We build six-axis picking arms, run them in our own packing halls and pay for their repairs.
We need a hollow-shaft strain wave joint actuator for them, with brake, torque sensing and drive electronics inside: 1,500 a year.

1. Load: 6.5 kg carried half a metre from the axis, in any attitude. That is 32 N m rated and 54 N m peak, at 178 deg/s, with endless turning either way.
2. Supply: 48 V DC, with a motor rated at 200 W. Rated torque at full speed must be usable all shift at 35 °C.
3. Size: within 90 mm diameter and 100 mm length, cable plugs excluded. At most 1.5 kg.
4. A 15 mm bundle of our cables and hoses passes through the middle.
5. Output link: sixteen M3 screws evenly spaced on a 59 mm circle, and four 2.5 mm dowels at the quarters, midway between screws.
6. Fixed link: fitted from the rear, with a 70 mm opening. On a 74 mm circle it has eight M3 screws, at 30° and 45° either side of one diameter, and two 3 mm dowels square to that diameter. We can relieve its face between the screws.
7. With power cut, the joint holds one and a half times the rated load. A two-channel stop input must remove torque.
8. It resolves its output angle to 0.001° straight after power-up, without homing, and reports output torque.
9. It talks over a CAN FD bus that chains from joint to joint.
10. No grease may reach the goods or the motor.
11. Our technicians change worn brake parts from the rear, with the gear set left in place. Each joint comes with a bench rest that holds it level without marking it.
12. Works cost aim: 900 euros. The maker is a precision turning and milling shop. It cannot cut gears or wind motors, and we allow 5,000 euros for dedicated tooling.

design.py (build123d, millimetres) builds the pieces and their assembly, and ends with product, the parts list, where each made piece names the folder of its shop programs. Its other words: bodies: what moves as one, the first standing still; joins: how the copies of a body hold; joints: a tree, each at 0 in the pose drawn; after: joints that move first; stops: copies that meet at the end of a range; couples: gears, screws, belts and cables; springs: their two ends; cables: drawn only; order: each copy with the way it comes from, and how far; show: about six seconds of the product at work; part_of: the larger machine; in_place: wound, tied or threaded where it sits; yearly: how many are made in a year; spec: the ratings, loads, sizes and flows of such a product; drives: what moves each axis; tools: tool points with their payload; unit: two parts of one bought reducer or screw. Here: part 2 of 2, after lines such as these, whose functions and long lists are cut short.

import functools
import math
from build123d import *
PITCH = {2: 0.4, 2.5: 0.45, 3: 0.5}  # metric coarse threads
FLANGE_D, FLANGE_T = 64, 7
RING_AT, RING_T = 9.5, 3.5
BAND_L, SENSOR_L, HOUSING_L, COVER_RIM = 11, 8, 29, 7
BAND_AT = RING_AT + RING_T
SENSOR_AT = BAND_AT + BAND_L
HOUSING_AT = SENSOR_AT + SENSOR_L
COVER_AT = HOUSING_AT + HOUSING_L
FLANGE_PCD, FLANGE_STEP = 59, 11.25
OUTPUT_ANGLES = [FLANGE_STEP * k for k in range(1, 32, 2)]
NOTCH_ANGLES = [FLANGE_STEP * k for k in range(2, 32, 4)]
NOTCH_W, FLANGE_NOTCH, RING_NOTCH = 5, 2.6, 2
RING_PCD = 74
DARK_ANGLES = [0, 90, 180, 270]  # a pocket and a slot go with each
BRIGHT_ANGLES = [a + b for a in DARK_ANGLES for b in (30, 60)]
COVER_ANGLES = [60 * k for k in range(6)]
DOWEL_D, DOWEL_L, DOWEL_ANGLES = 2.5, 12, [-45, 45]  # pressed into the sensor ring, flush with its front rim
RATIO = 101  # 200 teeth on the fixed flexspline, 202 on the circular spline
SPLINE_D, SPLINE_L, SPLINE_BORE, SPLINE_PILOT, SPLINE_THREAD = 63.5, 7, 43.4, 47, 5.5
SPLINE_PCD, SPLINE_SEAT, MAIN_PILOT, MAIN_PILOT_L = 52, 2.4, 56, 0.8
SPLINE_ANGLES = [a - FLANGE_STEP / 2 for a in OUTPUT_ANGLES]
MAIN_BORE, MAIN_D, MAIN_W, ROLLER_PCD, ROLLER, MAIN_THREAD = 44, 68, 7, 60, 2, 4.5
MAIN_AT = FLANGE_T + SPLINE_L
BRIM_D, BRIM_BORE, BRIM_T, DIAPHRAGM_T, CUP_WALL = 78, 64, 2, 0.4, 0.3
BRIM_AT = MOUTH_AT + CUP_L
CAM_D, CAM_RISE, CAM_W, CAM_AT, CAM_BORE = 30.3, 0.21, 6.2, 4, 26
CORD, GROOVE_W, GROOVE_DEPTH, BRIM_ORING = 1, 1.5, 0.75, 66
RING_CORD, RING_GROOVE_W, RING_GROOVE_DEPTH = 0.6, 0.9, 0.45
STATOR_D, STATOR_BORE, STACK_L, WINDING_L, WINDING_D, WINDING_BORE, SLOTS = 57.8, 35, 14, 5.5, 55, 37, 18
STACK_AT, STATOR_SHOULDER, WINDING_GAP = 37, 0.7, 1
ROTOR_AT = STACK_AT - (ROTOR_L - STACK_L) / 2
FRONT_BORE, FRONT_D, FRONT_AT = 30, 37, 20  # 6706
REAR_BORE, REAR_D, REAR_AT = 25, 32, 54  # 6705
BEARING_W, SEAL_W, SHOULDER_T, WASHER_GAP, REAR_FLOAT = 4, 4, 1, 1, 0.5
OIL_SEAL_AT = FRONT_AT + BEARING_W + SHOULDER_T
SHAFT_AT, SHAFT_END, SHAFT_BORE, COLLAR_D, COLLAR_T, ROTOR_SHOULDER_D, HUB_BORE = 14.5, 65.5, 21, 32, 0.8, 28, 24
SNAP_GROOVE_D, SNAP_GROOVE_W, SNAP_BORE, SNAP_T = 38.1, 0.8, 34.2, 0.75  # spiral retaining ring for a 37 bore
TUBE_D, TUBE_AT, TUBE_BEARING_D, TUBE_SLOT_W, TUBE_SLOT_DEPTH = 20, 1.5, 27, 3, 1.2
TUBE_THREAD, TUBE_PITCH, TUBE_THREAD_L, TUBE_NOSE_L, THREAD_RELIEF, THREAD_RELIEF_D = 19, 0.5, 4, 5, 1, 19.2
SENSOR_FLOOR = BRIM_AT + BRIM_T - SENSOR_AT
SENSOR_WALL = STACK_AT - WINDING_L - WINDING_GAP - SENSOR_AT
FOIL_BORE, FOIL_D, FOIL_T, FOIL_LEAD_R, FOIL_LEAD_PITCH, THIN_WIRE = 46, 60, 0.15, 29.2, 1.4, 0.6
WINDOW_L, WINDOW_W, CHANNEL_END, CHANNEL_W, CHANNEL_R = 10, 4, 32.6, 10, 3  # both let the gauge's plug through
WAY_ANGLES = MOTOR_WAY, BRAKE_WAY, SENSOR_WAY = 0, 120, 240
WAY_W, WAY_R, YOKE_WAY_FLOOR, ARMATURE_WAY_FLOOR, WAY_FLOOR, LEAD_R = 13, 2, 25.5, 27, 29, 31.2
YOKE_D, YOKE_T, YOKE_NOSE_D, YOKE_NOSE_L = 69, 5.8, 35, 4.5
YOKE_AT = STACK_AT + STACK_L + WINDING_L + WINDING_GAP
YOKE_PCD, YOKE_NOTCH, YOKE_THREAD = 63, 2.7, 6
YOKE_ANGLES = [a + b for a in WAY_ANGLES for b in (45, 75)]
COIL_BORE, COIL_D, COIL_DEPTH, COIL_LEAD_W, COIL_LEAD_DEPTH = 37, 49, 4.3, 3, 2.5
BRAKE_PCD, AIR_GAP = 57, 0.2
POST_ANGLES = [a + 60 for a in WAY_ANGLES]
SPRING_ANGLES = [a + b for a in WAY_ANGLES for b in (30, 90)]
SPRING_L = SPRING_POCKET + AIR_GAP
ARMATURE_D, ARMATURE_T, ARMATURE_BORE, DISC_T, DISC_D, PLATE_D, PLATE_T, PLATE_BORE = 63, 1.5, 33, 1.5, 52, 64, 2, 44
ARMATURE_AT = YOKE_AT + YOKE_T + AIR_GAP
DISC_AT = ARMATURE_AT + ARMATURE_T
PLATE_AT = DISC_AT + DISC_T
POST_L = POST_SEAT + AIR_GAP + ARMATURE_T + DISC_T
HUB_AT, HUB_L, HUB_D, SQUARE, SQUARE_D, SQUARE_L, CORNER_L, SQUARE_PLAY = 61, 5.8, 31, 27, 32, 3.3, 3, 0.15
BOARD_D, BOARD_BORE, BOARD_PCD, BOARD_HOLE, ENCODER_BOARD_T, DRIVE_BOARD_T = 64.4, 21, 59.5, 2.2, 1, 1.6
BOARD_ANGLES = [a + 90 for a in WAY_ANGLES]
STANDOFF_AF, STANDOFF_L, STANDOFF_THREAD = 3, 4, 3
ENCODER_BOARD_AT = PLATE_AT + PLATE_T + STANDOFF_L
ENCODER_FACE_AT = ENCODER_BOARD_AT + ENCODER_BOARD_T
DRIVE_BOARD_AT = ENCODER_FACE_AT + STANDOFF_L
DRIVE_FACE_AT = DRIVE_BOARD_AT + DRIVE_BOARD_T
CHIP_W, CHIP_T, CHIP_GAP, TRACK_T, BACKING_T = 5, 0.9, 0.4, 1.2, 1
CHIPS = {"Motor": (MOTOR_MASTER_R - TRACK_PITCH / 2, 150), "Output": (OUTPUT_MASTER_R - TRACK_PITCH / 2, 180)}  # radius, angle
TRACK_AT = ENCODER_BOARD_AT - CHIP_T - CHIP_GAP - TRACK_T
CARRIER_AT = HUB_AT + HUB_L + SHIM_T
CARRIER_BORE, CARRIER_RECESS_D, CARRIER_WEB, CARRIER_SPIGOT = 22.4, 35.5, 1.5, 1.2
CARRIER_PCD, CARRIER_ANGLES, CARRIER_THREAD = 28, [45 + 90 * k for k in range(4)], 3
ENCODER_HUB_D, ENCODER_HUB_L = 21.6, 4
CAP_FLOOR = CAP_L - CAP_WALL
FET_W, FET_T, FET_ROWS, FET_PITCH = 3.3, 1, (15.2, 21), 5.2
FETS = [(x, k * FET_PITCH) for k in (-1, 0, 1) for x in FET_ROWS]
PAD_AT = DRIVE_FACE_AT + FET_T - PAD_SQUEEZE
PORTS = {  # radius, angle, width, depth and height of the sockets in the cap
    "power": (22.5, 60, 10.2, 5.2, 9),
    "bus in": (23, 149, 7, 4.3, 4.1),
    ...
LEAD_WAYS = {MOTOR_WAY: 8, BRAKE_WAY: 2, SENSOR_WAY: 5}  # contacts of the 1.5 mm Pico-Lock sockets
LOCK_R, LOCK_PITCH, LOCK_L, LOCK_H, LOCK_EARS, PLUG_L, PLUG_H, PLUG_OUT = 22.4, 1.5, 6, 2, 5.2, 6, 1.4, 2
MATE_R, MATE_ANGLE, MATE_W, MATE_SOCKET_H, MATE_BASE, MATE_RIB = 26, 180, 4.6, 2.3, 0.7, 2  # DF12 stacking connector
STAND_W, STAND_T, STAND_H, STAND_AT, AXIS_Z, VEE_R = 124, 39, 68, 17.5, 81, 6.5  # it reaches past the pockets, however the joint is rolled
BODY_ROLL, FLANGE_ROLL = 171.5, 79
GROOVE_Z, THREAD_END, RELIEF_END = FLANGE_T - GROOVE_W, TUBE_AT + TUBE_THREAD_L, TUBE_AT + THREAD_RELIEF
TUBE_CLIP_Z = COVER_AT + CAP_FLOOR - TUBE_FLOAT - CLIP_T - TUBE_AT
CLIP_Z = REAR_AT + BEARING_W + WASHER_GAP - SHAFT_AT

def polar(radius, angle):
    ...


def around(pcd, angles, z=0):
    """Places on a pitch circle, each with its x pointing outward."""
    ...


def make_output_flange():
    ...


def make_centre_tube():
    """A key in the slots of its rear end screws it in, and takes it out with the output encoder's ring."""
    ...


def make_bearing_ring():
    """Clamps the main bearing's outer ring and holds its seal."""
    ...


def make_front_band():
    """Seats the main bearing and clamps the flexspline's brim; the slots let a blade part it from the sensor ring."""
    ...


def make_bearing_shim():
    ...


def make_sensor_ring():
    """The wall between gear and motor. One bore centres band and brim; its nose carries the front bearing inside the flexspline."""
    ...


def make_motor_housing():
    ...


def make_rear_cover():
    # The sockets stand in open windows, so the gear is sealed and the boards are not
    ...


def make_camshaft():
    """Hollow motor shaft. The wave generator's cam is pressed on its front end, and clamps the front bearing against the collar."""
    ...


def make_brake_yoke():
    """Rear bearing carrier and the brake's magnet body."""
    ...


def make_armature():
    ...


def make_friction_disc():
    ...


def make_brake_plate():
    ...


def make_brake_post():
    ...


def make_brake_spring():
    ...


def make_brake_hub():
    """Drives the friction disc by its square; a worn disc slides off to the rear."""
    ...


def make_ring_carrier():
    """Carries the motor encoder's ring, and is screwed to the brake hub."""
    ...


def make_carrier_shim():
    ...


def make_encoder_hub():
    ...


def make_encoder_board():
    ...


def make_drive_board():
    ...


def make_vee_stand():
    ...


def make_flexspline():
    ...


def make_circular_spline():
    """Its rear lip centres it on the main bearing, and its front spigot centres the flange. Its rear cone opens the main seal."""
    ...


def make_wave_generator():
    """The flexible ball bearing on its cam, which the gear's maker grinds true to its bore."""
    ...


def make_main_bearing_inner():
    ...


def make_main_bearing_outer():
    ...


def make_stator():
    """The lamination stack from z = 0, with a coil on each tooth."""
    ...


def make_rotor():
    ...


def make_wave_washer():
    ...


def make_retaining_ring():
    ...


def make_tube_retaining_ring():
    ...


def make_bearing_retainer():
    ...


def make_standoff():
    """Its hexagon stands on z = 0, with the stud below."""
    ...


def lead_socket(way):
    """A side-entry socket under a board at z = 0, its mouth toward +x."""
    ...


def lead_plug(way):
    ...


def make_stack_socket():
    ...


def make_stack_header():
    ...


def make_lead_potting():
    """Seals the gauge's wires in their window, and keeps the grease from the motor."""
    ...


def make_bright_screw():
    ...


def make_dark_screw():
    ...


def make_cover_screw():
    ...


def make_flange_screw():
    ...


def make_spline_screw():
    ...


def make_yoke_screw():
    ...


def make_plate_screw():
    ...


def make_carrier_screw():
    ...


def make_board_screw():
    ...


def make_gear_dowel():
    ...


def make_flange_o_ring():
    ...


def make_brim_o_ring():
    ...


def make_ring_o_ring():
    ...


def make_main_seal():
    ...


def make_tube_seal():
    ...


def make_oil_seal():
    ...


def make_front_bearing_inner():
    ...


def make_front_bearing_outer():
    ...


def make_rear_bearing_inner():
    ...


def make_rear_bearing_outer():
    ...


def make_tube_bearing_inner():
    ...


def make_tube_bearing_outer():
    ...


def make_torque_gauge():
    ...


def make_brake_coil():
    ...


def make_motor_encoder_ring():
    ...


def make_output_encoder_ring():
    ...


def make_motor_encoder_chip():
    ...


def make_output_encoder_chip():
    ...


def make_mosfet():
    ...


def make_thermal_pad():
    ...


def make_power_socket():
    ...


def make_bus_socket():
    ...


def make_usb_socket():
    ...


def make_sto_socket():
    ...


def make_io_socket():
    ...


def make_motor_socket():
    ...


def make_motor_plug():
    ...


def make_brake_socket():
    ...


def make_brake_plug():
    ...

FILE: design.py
def make_sensor_socket():
    return lead_socket(SENSOR_WAY)


def make_sensor_plug():
    return lead_plug(SENSOR_WAY)


# ---- Places in the product

LEVEL = Pos(0, 0, AXIS_Z) * Rot(-90, 0, 0)
BODY = LEVEL * Rot(0, 0, -BODY_ROLL)
OUTPUT = LEVEL * Rot(0, 0, -FLANGE_ROLL)
OVER = Rot(180, 0, 0)
FRONT, REAR = [0, -1, 0], [0, 1, 0]


def at(depth, frame=BODY):
    return frame * Pos(0, 0, depth)


def on_circle(pcd, angles, depth, frame=BODY):
    return [frame * place for place in around(pcd, angles, depth)]


def port_place(name):
    return on_circle(2 * PORTS[name][0], [PORTS[name][1]], DRIVE_FACE_AT)[0]


def lock_place(way):
    """The gauge's socket stands on the encoder board; the other two hang under the drive board."""
    return on_circle(2 * LOCK_R, [way], ENCODER_FACE_AT)[0] * OVER if way == SENSOR_WAY else on_circle(2 * LOCK_R, [way], DRIVE_BOARD_AT)[0]


def chip_place(name):
    return on_circle(2 * CHIPS[name][0], [CHIPS[name][1]], ENCODER_BOARD_AT - CHIP_T)[0]


def point(angle, out, across, depth):
    """A point of the body, given outward and across at an angle."""
    return list((BODY * Rot(0, 0, angle) * Pos(out, across, depth)).position)


def radial(angle):
    return list(Vector(point(angle, 1, 0, 0)) - Vector(point(angle, 0, 0, 0)))


if __name__ == "__main__":
    assembly = Compound(children=[
        at(HOUSING_AT) * make_motor_housing(),  # Motor housing-1
        at(SENSOR_AT) * make_sensor_ring(),  # Sensor ring-1
        at(BAND_AT) * make_front_band(),  # Front band-1
        at(RING_AT) * make_bearing_ring(),  # Bearing ring-1
        at(COVER_AT) * make_rear_cover(),  # Rear cover-1
        *[place * OVER * make_bright_screw() for place in on_circle(RING_PCD, BRIGHT_ANGLES, RING_AT + RING_NOTCH)],  # Bright screw
        *[place * OVER * make_dark_screw() for place in on_circle(RING_PCD, DARK_ANGLES, RING_AT + RING_NOTCH)],  # Dark screw
        *[place * make_cover_screw() for place in on_circle(RING_PCD, COVER_ANGLES, COVER_AT + COVER_RIM)],  # Cover screw
        *[place * make_gear_dowel() for place in on_circle(RING_PCD, DOWEL_ANGLES, SENSOR_AT)],  # Gear dowel
        OUTPUT * make_output_flange(),  # Output flange-1
        at(TUBE_AT, OUTPUT) * make_centre_tube(),  # Centre tube-1
        *[place * OVER * make_flange_screw() for place in on_circle(FLANGE_PCD, NOTCH_ANGLES, FLANGE_NOTCH, OUTPUT)],  # Flange screw
        at(FLANGE_T - GROOVE_W / 2, OUTPUT) * make_flange_o_ring(),  # Flange O-ring-1
        at(FLANGE_T, OUTPUT) * make_circular_spline(),  # Circular spline-1
        *[place * OVER * make_spline_screw() for place in on_circle(SPLINE_PCD, SPLINE_ANGLES, FLANGE_T + SPLINE_SEAT, OUTPUT)],  # Spline screw
        at(MAIN_AT, OUTPUT) * make_main_bearing_inner(),  # Main bearing inner-1
        at(MAIN_AT) * make_main_bearing_outer(),  # Main bearing outer-1
        at(MAIN_AT + MAIN_W) * make_bearing_shim(),  # Bearing shim-1
        at(RING_AT) * make_main_seal(),  # Main seal-1
        at(BAND_AT + RING_GROOVE_DEPTH / 2) * make_ring_o_ring(),  # Ring O-ring-1
        at(BRIM_AT) * make_flexspline(),  # Flexspline-1
        *[at(z + GROOVE_DEPTH / 2) * make_brim_o_ring() for z in (BRIM_AT, BRIM_AT + BRIM_T)],  # Brim O-ring
        at(CAM_AT) * make_wave_generator(),  # Wave generator-1
        at(SHAFT_AT) * make_camshaft(),  # Camshaft-1
        at(SHAFT_AT) * OVER * make_tube_seal(),  # Tube seal-1
        at(FRONT_AT) * make_front_bearing_inner(),  # Front bearing inner-1
        at(FRONT_AT) * make_front_bearing_outer(),  # Front bearing outer-1
        at(FRONT_AT - SNAP_T) * make_bearing_retainer(),  # Bearing retainer-1
        at(OIL_SEAL_AT + SEAL_W) * OVER * make_oil_seal(),  # Oil seal-1
        at(BRIM_AT + DIAPHRAGM_T) * make_torque_gauge(),  # Torque gauge-1
        at(SENSOR_AT + SENSOR_FLOOR) * make_lead_potting(),  # Lead potting-1
        at(STACK_AT) * make_stator(),  # Stator-1
        at(ROTOR_AT) * make_rotor(),  # Rotor-1
        at(YOKE_AT) * make_brake_yoke(),  # Brake yoke-1
        *[place * make_yoke_screw() for place in on_circle(YOKE_PCD, YOKE_ANGLES, YOKE_AT + YOKE_T - YOKE_NOTCH)],  # Yoke screw
        at(REAR_AT + BEARING_W) * make_wave_washer(),  # Wave washer-1
        at(REAR_AT) * make_rear_bearing_inner(),  # Rear bearing inner-1
        at(REAR_AT) * make_rear_bearing_outer(),  # Rear bearing outer-1
        at(SHAFT_AT + CLIP_Z) * make_retaining_ring(),  # Retaining ring-1
        at(YOKE_AT + YOKE_T - COIL_DEPTH) * make_brake_coil(),  # Brake coil-1
        *[place * make_brake_spring() for place in on_circle(BRAKE_PCD, SPRING_ANGLES, ARMATURE_AT - SPRING_L)],  # Brake spring
        *[place * make_brake_post() for place in on_circle(BRAKE_PCD, POST_ANGLES, PLATE_AT - POST_L)],  # Brake post
        at(ARMATURE_AT) * make_armature(),  # Armature-1
        at(DISC_AT) * make_friction_disc(),  # Friction disc-1
        at(PLATE_AT) * make_brake_plate(),  # Brake plate-1
        *[place * make_plate_screw() for place in on_circle(BRAKE_PCD, POST_ANGLES, PLATE_AT + PLATE_T)],  # Plate screw
        at(HUB_AT) * make_brake_hub(),  # Brake hub-1
        at(HUB_AT + HUB_L) * make_carrier_shim(),  # Carrier shim-1
        at(CARRIER_AT) * make_ring_carrier(),  # Ring carrier-1
        *[place * make_carrier_screw() for place in on_circle(CARRIER_PCD, CARRIER_ANGLES, CARRIER_AT + CARRIER_WEB)],  # Carrier screw
        at(TRACK_AT) * make_motor_encoder_ring(),  # Motor encoder ring-1
        at(TRACK_AT - ENCODER_HUB_L, OUTPUT) * make_encoder_hub(),  # Encoder hub-1
        at(TRACK_AT, OUTPUT) * make_output_encoder_ring(),  # Output encoder ring-1
        *[place * make_standoff() for z in (PLATE_AT + PLATE_T, ENCODER_FACE_AT) for place in on_circle(BOARD_PCD, BOARD_ANGLES, z)],  # Standoff
        at(ENCODER_BOARD_AT) * make_encoder_board(),  # Encoder board-1
        chip_place("Motor") * make_motor_encoder_chip(),  # Motor encoder chip-1
        chip_place("Output") * make_output_encoder_chip(),  # Output encoder chip-1
        on_circle(2 * MATE_R, [MATE_ANGLE], ENCODER_FACE_AT)[0] * make_stack_socket(),  # Stack socket-1
        on_circle(2 * MATE_R, [MATE_ANGLE], DRIVE_BOARD_AT)[0] * make_stack_header(),  # Stack header-1
        at(DRIVE_BOARD_AT) * make_drive_board(),  # Drive board-1
        *[place * make_board_screw() for place in on_circle(BOARD_PCD, BOARD_ANGLES, DRIVE_FACE_AT)],  # Board screw
        *[at(DRIVE_FACE_AT) * Pos(x, y) * make_mosfet() for x, y in FETS],  # MOSFET
        at(PAD_AT) * Pos(sum(FET_ROWS) / 2, 0) * make_thermal_pad(),  # Thermal pad-1
        port_place("power") * make_power_socket(),  # Power socket-1
        *[port_place(name) * make_bus_socket() for name in ("bus in", "bus out")],  # Bus socket
        port_place("usb") * make_usb_socket(),  # USB socket-1
        port_place("sto") * make_sto_socket(),  # STO socket-1
        port_place("io") * make_io_socket(),  # IO socket-1
        lock_place(MOTOR_WAY) * make_motor_socket(),  # Motor socket-1
        lock_place(MOTOR_WAY) * make_motor_plug(),  # Motor plug-1
        lock_place(BRAKE_WAY) * make_brake_socket(),  # Brake socket-1
        lock_place(BRAKE_WAY) * make_brake_plug(),  # Brake plug-1
        lock_place(SENSOR_WAY) * make_sensor_socket(),  # Sensor socket-1
        lock_place(SENSOR_WAY) * make_sensor_plug(),  # Sensor plug-1
        at(TUBE_AT + TUBE_CLIP_Z, OUTPUT) * make_tube_retaining_ring(),  # Tube retaining ring-1
        at(COVER_AT + CAP_FLOOR, OUTPUT) * make_tube_bearing_inner(),  # Tube bearing inner-1
        at(COVER_AT + CAP_FLOOR) * make_tube_bearing_outer(),  # Tube bearing outer-1
        Pos(0, STAND_AT + STAND_T, 0) * Rot(90, 0, 0) * make_vee_stand(),  # Vee stand-1
    ])


def copies(name, count):
    return [f"{name}-{k + 1}" for k in range(count)]


def made(name, material, finish, **more):
    return {"folder": name, "material": material, "finish": finish, **more}


def bought(name, finish, material, grams, **more):
    return {"bought": name, "finish": finish, "material": material, "grams": grams, **more}


def thread(male, d, pitch, start, end, spot=(0, 0)):
    return {"male": male, "d": d, "pitch": pitch, "from": [*spot, start], "to": [*spot, end]}


def threads(d, pcd, angles, depth):
    return [thread(False, d, PITCH[d], 0, depth, polar(pcd / 2, a)) for a in angles]


def put(names, way, travel=95):
    return {"put": [names] if isinstance(names, str) else names, "from": way, "travel": travel}


def across(way, contact):
    return (contact - (LEAD_WAYS[way] - 1) / 2) * LOCK_PITCH


def lead(way, contact, d, colour, start):
    """One wire from its start, a list of (outward, across, depth, direction), along a cable way to its contact in the plug."""
    side, mouth = across(way, contact), LOCK_R + LOCK_L / 2 + PLUG_OUT
    level = (lock_place(way) * Pos(0, 0, -LOCK_H / 2)).position.Y
    path = [*start, (LEAD_R, side, PLATE_AT, REAR), (LEAD_R, side, level - (LEAD_R - mouth), REAR), (mouth, side, level, radial(way + 180))]
    return {"d": d, "finish": f"{colour} plastic", "through": [["body", point(way, *p[:3]), p[3]] for p in path]}


def motor_lead(k):
    """Two wires a phase, between the two of the winding's thermistor."""
    colour = ("white", "red", "yellow", "blue", "white")[(k + 1) // 2]
    return lead(MOTOR_WAY, k, THIN_WIRE if colour == "white" else 1.3, colour, [(YOKE_WAY_FLOOR + 0.9, across(MOTOR_WAY, k), YOKE_AT - WINDING_GAP, REAR)])


def brake_lead(k):
    return lead(BRAKE_WAY, k, 0.8, ("red", "black")[k], [(COIL_D / 2 - 0.1, across(BRAKE_WAY, k), YOKE_AT + YOKE_T - 1.8, radial(BRAKE_WAY))])


def gauge_lead(k):
    """The bridge's four wires and the drain wire of their screen."""
    side = (k - 2) * FOIL_LEAD_PITCH
    start = [(FOIL_LEAD_R, side, z, REAR) for z in (BRIM_AT + DIAPHRAGM_T + FOIL_T, SENSOR_AT + SENSOR_WALL)]
    start += [((STATOR_D / 2 + CHANNEL_END) / 2, side, z, REAR) for z in (STACK_AT - 1, YOKE_AT)]
    return lead(SENSOR_WAY, k, THIN_WIRE, ("red", "white", "green", "black", "grey")[k], start)


GEAR = "strain wave gear set, hat type, size 17, standard length, 200 and 202 teeth, 70 N m repeated and 143 N m momentary peak"
MAIN_BEARING = "crossed roller bearing 44x68x7 with tapped inner ring"
MOTOR = "frameless torque motor 57.8x25, 48 V 200 W, 3000 rpm, 0.132 N m/A, with a 10k thermistor in the winding"
FRONT_BEARING, REAR_BEARING, TUBE_BEARING = "ball bearing 6706-2RS C3 30x37x4", "ball bearing 6705-2RS C3 25x32x4", "ball bearing 6704-2RS 20x27x4"
ALLOY, SATIN = "aluminium 6061-T6", "anodised aluminium"
PORT_SOCKETS = ["Power socket-1", *copies("Bus socket", 2), "USB socket-1", "STO socket-1", "IO socket-1"]
LEAD_NAMES = {MOTOR_WAY: "Motor", BRAKE_WAY: "Brake", SENSOR_WAY: "Sensor"}
DRIVE_FRONT_PARTS = ["Stack header-1", "Motor socket-1", "Brake socket-1"]
ENCODER_CHIPS, ENCODER_SOCKETS = [f"{name} encoder chip-1" for name in CHIPS], ["Stack socket-1", "Sensor socket-1"]
STANDOFFS = copies("Standoff", 2 * len(BOARD_ANGLES))
AXIS = {"at": [0, MAIN_AT + MAIN_W / 2, AXIS_Z], "axis": REAR}

product = {
    "name": "Hollow-shaft strain wave joint actuator, size 17",
    "yearly": 1500,
    "part_of": "robot arm",
    "pieces": {
        "Output flange": made("output_flange", "aluminium 7075-T6", "polished aluminium", threads=[thread(False, TUBE_THREAD, TUBE_PITCH, RELIEF_END, THREAD_END)]),
        "Centre tube": made("centre_tube", "stainless steel 420", "stainless steel", threads=[thread(True, TUBE_THREAD, TUBE_PITCH, 0, TUBE_NOSE_L - TUBE_PITCH)]),
        "Bearing ring": made("bearing_ring", "alloy steel 42CrMo4", "blackened steel"),
        "Front band": made("front_band", ALLOY, SATIN),
        "Sensor ring": made("sensor_ring", ALLOY, SATIN),
        "Motor housing": made("motor_housing", ALLOY, SATIN),
        "Rear cover": made("rear_cover", ALLOY, SATIN),
        "Camshaft": made("camshaft", "alloy steel 42CrMo4", "nickel"),
        "Brake yoke": made("brake_yoke", "mild steel S235", "zinc steel"),
        "Armature": made("armature", "mild steel S235", "nickel"),
        "Friction disc": made("friction_disc", "phenolic laminate", "#6b4a2b plastic"),
        "Brake plate": made("brake_plate", "mild steel S235", "nickel"),
        "Brake post": made("brake_post", "stainless steel 303", "stainless steel"),
        "Brake spring": made("brake_spring", "spring steel", "steel"),
        "Brake hub": made("brake_hub", "alloy steel 42CrMo4", "blackened steel"),
        "Encoder hub": made("encoder_hub", ALLOY, "aluminium"),
        "Ring carrier": made("ring_carrier", ALLOY, "aluminium"),
        "Carrier shim": made("carrier_shim", "stainless steel 304", "stainless steel"),
        "Bearing shim": made("bearing_shim", "stainless steel 304", "stainless steel"),
        "Encoder board": made("encoder_board", "FR4", "green plastic"),
        "Drive board": made("drive_board", "FR4", "green plastic"),
        "Vee stand": made("vee_stand", "acetal (POM)", "black plastic"),
        "Flexspline": bought(GEAR, "steel", "steel", 37),
        "Circular spline": bought(GEAR, "blackened steel", "steel", 85, threads=threads(3, FLANGE_PCD, OUTPUT_ANGLES, SPLINE_THREAD) + threads(2.5, FLANGE_PCD, NOTCH_ANGLES, SPLINE_THREAD)),
        "Wave generator": bought(GEAR, "steel", "steel", 49),
        "Main bearing inner": bought(MAIN_BEARING, "steel", "steel", 62, threads=threads(2, SPLINE_PCD, SPLINE_ANGLES, MAIN_THREAD)),
        "Main bearing outer": bought(MAIN_BEARING, "steel", "steel", 46),
        "Front bearing inner": bought(FRONT_BEARING, "steel", "steel", 3),
        "Front bearing outer": bought(FRONT_BEARING, "steel", "steel", 5),
        "Rear bearing inner": bought(REAR_BEARING, "steel", "steel", 3),
        "Rear bearing outer": bought(REAR_BEARING, "steel", "steel", 4),
        "Tube bearing inner": bought(TUBE_BEARING, "steel", "steel", 2),
        "Tube bearing outer": bought(TUBE_BEARING, "steel", "steel", 4),
        "Stator": bought(MOTOR, "copper", "steel", 215),
        "Rotor": bought(MOTOR, "dark grey paint", "steel", 38),
        "Brake coil": bought("potted brake coil 24 V 6 W, 96 ohm", "copper", "copper", 19),
        "Torque gauge": bought("strain gauge foil, full bridge 1000 ohm, encapsulated against grease, with screened lead and plug", "#c98a2b plastic", "PET", 0.3),
        "Motor encoder ring": bought("magnetic nonius encoder ring 55x42, 64 pole pairs of 1.28 mm, 20 bit", "#3a302c plastic", "ferrite", 5),
        "Output encoder ring": bought("magnetic nonius encoder ring 34x20, 32 pole pairs of 1.5 mm, 19 bit", "#3a302c plastic", "ferrite", 3),
        "Motor encoder chip": bought("iC-MU magnetic encoder chip for 1.28 mm poles, DFN16", "black plastic", "plastic", 0.1),
        "Output encoder chip": bought("iC-MU150 magnetic encoder chip for 1.5 mm poles, DFN16", "black plastic", "plastic", 0.1),
        "Main seal": bought("rotary shaft seal 63.5x67.5x2.5 NBR", "black rubber", "rubber NBR", 2),
        "Oil seal": bought("rotary shaft seal G 30x37x4 NBR", "black rubber", "rubber NBR", 2),
        "Tube seal": bought("rotary shaft seal G 20x26x4 NBR", "black rubber", "rubber NBR", 1),
        "Brim O-ring": {"bought": "ORING 66x1", "material": "rubber NBR"},
        "Flange O-ring": {"bought": "ORING 47x1", "material": "rubber NBR"},
        "Ring O-ring": {"bought": "ORING 68x0.6", "material": "rubber NBR"},
        "Wave washer": bought("wave spring washer 27.4x25.2x0.25, free height 2", "steel", "spring steel", 0.2, flexible=True),
        "Retaining ring": bought("retaining ring 25x1.2, snap ring for shafts", "blackened steel", "spring steel", 1, flexible=True),
        "Tube retaining ring": bought("retaining ring 20x1.2, snap ring for shafts", "blackened steel", "spring steel", 1, flexible=True),
        "Bearing retainer": bought("retaining ring 37x0.75, spiral snap ring for bores", "blackened steel", "spring steel", 1, flexible=True),
        "Standoff": bought("hexagon standoff M2x4 with 3 mm stud", "nickel", "brass", 0.2,
                           threads=[thread(True, 2, PITCH[2], 0, -STANDOFF_THREAD), thread(False, 2, PITCH[2], STANDOFF_L, STANDOFF_L - STANDOFF_THREAD)]),
        "MOSFET": bought("MOSFET CSD19537Q3, 100 V 50 A", "black plastic", "plastic", 0.05),
        "Lead potting": bought("silicone potting compound", "#d9d4c8 plastic", "silicone", 0.1),
        "Thermal pad": bought("thermal gap pad 8.5x15x3, 3 W/mK", "#7fa6c9 plastic", "silicone", 1),
        "Power socket": bought("XT30UPB-M connector, 15 A", "yellow plastic", "PA6", 1),
        "Bus socket": bought("JST GH socket, 3 way", "#e8e2d0 plastic", "PA6", 0.2),
        "STO socket": bought("JST GH socket, 4 way", "#e8e2d0 plastic", "PA6", 0.2),
        "IO socket": bought("JST GH socket, 6 way", "#e8e2d0 plastic", "PA6", 0.3),
        "USB socket": bought("Micro-USB B socket, upright", "nickel", "steel", 0.4),
        "Stack socket": bought("Hirose DF12 stacking socket, 10 way", "#e8e2d0 plastic", "PA6", 0.1),
        "Stack header": bought("Hirose DF12 stacking header, 10 way, 4 mm stack", "#e8e2d0 plastic", "PA6", 0.1),
        **{f"{name} {half}": bought(f"Molex Pico-Lock connector, {LEAD_WAYS[way]} way, 3.5 A a contact", "black plastic", "PA6", 0.2) for way, name in LEAD_NAMES.items() for half in ("socket", "plug")},
        # Ring, flange and spline screws are class 12.9; the twelve ring screws hold the brim against 115 N m. If a crash slips it, the dowels take up their play and stop it.
        # All screws, the standoffs and the centre tube go in with medium thread locker, which also seals the tube and the spline screws.
        "Bright screw": {"bought": "ISO4762 M2.5x25", "finish": "zinc steel"},
        "Dark screw": {"bought": "ISO4762 M2x20", "finish": "blackened steel"},
        "Flange screw": {"bought": "ISO4762 M2.5x8", "finish": "blackened steel"},
        "Spline screw": {"bought": "ISO4762 M2x8", "finish": "blackened steel"},
        "Yoke screw": {"bought": "ISO4762 M2.5x8", "finish": "blackened steel"},
        "Cover screw": {"bought": "ISO4762 M2.5x12", "finish": "stainless steel"},
        "Plate screw": {"bought": "ISO10642 M2x10"},
        "Carrier screw": {"bought": "ISO10642 M2x4"},
        "Board screw": {"bought": "ISO7045 M2x4"},
        "Gear dowel": {"bought": "ISO2338 2.5x12"},
    },
    "bodies": {
        "body": ["Motor housing-1"],
        "output": ["Output flange-1", "Centre tube-1", "Flange O-ring-1", "Circular spline-1", "Main bearing inner-1", "Encoder hub-1", "Output encoder ring-1", "Tube bearing inner-1",
                   "Tube retaining ring-1", *copies("Flange screw", len(NOTCH_ANGLES)), *copies("Spline screw", len(SPLINE_ANGLES))],
        # The friction disc turns with the shaft, but also floats on its square when the brake opens
        "motor shaft": ["Camshaft-1", "Wave generator-1", "Tube seal-1", "Front bearing inner-1", "Rotor-1", "Rear bearing inner-1", "Wave washer-1", "Retaining ring-1",
                        "Brake hub-1", "Friction disc-1", "Carrier shim-1", "Ring carrier-1", "Motor encoder ring-1", *copies("Carrier screw", len(CARRIER_ANGLES))],
        "armature": ["Armature-1"],
    },

    "joins": [
        ["Encoder hub-1", "Centre tube-1", "glue"], ["Output encoder ring-1", "Encoder hub-1", "glue"],
        ["Wave generator-1", "Camshaft-1", "press"], ["Tube seal-1", "Wave generator-1", "press"], ["Front bearing inner-1", "Camshaft-1", "press"],
        ["Rear bearing outer-1", "Brake yoke-1", "press"], ["Retaining ring-1", "Camshaft-1", "snap"], ["Rotor-1", "Camshaft-1", "glue"],
        ["Brake hub-1", "Camshaft-1", "press"], ["Motor encoder ring-1", "Ring carrier-1", "glue"],
        ["Front band-1", "Sensor ring-1", "press"], ["Brake yoke-1", "Motor housing-1", "press"],
        ["Main bearing outer-1", "Front band-1", "press"], ["Main seal-1", "Bearing ring-1", "press"], ["Oil seal-1", "Sensor ring-1", "press"],
        ["Front bearing outer-1", "Sensor ring-1", "press"], ["Bearing retainer-1", "Sensor ring-1", "snap"],
        *[[pin, "Sensor ring-1", "press"] for pin in copies("Gear dowel", len(DOWEL_ANGLES))],  # a light drive fit, m6 in H7
        ["Torque gauge-1", "Flexspline-1", "glue"], ["Lead potting-1", "Sensor ring-1", "glue"], ["Stator-1", "Motor housing-1", "glue"], ["Brake coil-1", "Brake yoke-1", "glue"],
        ["Tube bearing outer-1", "Rear cover-1", "press"], ["Tube retaining ring-1", "Centre tube-1", "snap"], ["Thermal pad-1", "Rear cover-1", "glue"],
        *[[part, "Encoder board-1", "solder"] for part in (*ENCODER_CHIPS, *ENCODER_SOCKETS)],
        *[[part, "Drive board-1", "solder"] for part in (*copies("MOSFET", 6), *PORT_SOCKETS, *DRIVE_FRONT_PARTS)],
        ["Motor housing-1", "Vee stand-1", "rests"],
    ],
    "joints": [
        {"name": "output", "type": "hinge", "on": "body", "moves": "output", **AXIS, "after": {"brake": AIR_GAP}},
        {"name": "motor", "type": "hinge", "on": "body", "moves": "motor shaft", "at": [0, STACK_AT, AXIS_Z], "axis": REAR},
        {"name": "brake", "type": "slide", "on": "body", "moves": "armature", "at": [0, ARMATURE_AT, AXIS_Z], "axis": FRONT, "range": [0, AIR_GAP]},
    ],
    "stops": [{"joint": "brake", "at": 0, "between": ["Armature-1", "Friction disc-1"]}, {"joint": "brake", "at": AIR_GAP, "between": ["Armature-1", "Brake yoke-1"]}],
    "springs": [{"copy": f"Brake spring-{k + 1}", "from": ["body", point(a, BRAKE_PCD / 2, 0, ARMATURE_AT - SPRING_L)], "to": ["armature", point(a, BRAKE_PCD / 2, 0, ARMATURE_AT)]}
                for k, a in enumerate(SPRING_ANGLES)],
    "couples": [{"follows": "motor", "drive": "output", "ratio": RATIO, "between": ["Wave generator-1", "Circular spline-1"], "unit": True}],
    "drives": [{"joint": "output", "by": ["Stator-1", "Rotor-1"], "rated": 32, "peak": 54, "speed": 178, "brake": True}],
    "tools": [{"on": "Output flange-1", "at": [0, 0, AXIS_Z], "payload_kg": 6.5}],
    # The arm's supply is fused, and takes back the braking energy. If it is cut off, a trip at 56 V shuts the bridge and drops the brake.
    # Rails: 48 V, 6 A peak, from the XT30 socket; 5 V, 0.3 A, from the drive board's step-down converter;
    # 3.3 V, 0.15 A, from its regulator; 3.3 V, 5 mA, for the torque gauge, from a regulator on the encoder board.
    # Motor, 3.4 A rated and 5.8 A peak: the six-MOSFET bridge, by two wires and two contacts a phase.
    # Thermistors in the winding (two wires in the motor's plug) and beside the bridge: the controller's analogue inputs.
    # It cuts the current back from 85 C and stops at 100 C; full rated power for long needs the arm's link as a heat sink.
    # Brake coil, 0.5 A to open and 0.17 A to hold: a fuse, a high-side switch and a pulsed low-side switch on the drive board, by two wires.
    # Both encoders, 5 V: the controller's SPI port, by the stacking connector.
    # Torque gauge: its own screened lead to the converter on the encoder board, and from there the same SPI port.
    # Stop circuit: two isolated 24 V inputs at the STO socket, each through gates of its own that the controller cannot override.
    # The first, when open, shuts the gate driver off and opens the brake's low side; the second blocks the driver's inputs and opens the high side.
    "cables": [*map(motor_lead, range(8)), *map(brake_lead, range(2)), *map(gauge_lead, range(5))],
    "order": [
        {"group": "bearing ring", "steps": [{"put": ["Bearing ring-1"]}, put("Main seal-1", FRONT), put("Ring O-ring-1", REAR)]},
        {"group": "flexspline", "steps": [{"put": ["Flexspline-1"]}, put("Torque gauge-1", REAR), put("Brim O-ring-1", FRONT)]},
        {"group": "camshaft", "steps": [{"put": ["Camshaft-1"]}, put(["Front bearing inner-1", "Front bearing outer-1"], FRONT)]},
        {"group": "sensor ring", "steps": [
            {"put": ["Sensor ring-1"]}, put(copies("Gear dowel", len(DOWEL_ANGLES)), REAR), put("Oil seal-1", REAR),
            put("@camshaft", FRONT), put("Bearing retainer-1", FRONT), put("Brim O-ring-2", FRONT)]},
        {"group": "housing", "steps": [{"put": ["Motor housing-1"]}, put("Stator-1", REAR)]},
        {"group": "yoke", "steps": [{"put": ["Brake yoke-1"]}, put("Brake coil-1", REAR)]},
        {"group": "carrier", "steps": [{"put": ["Ring carrier-1"]}, put("Motor encoder ring-1", REAR)]},
        {"group": "flange", "steps": [{"put": ["Output flange-1"]}, put("Flange O-ring-1", REAR)]},
        {"group": "encoder board", "steps": [{"put": ["Encoder board-1"]}, put(ENCODER_CHIPS, FRONT), put(ENCODER_SOCKETS, REAR)]},
        {"group": "drive board", "steps": [{"put": ["Drive board-1"]}, put([*copies("MOSFET", 6), *PORT_SOCKETS], REAR), put(DRIVE_FRONT_PARTS, FRONT)]},
        {"group": "cover", "steps": [{"put": ["Rear cover-1"]}, put(["Tube bearing outer-1", "Tube bearing inner-1"], FRONT), put("Thermal pad-1", FRONT)]},
        {"group": "joint", "steps": [
            {"put": ["Front band-1"]}, put("Bearing shim-1", FRONT), put(["Main bearing outer-1", "Main bearing inner-1"], FRONT), put("@bearing ring", FRONT),
            put("Circular spline-1", FRONT), put(copies("Spline screw", len(SPLINE_ANGLES)), FRONT),
            put("@flexspline", REAR), put("@sensor ring", REAR), put(copies("Dark screw", len(DARK_ANGLES)), FRONT), {"put": ["Lead potting-1"], "in_place": "poured"},
            put("Wave generator-1", FRONT), put("Tube seal-1", FRONT), put("Rotor-1", REAR), put("@housing", REAR), put(copies("Bright screw", len(BRIGHT_ANGLES)), FRONT),
            put("@yoke", REAR), put(copies("Yoke screw", len(YOKE_ANGLES)), REAR),
            put(["Rear bearing outer-1", "Rear bearing inner-1"], REAR), put("Wave washer-1", REAR), put("Retaining ring-1", REAR), put("Brake hub-1", REAR),
            put([*copies("Brake spring", len(SPRING_ANGLES)), *copies("Brake post", len(POST_ANGLES))], REAR), put("Armature-1", REAR), put("Friction disc-1", REAR),
            put("Brake plate-1", REAR), put(copies("Plate screw", len(POST_ANGLES)), REAR), put(STANDOFFS[:3], REAR),
            put("Carrier shim-1", REAR), put("@carrier", REAR), put(copies("Carrier screw", len(CARRIER_ANGLES)), REAR),
            put("@flange", FRONT), put(copies("Flange screw", len(NOTCH_ANGLES)), FRONT),
            put("Centre tube-1", REAR), put("Encoder hub-1", REAR), put("Output encoder ring-1", REAR),
            put("@encoder board", REAR), put(STANDOFFS[3:], REAR), put("Sensor plug-1", radial(SENSOR_WAY), 20),
            put("@drive board", REAR), put(copies("Board screw", len(BOARD_ANGLES)), REAR),
            put("Motor plug-1", radial(MOTOR_WAY), 20), put("Brake plug-1", radial(BRAKE_WAY), 20),
            put("Tube retaining ring-1", REAR), put("@cover", REAR), put(copies("Cover screw", len(COVER_ANGLES)), REAR)]},
        {"put": ["Vee stand-1"]},
        put("@joint", [0, 0, 1]),
    ],
    "show": [
        {"move": {"brake": AIR_GAP}, "seconds": 0.3},
        {"move": {"output": 200}, "seconds": 1.8},
        {"move": {"output": -90}, "seconds": 2.5},
        {"move": {"output": 0}, "seconds": 1.1},
        {"move": {"brake": 0}, "seconds": 0.3},
    ],
    "spec": {"grams": 1560, "volts": 48, "watts": 200, "mates": [["Output flange-1", "PCD 59"], ["Rear cover-1", "PCD 74"]], "loads": [{"joint": "output", "newton_metres": 54}]},
}
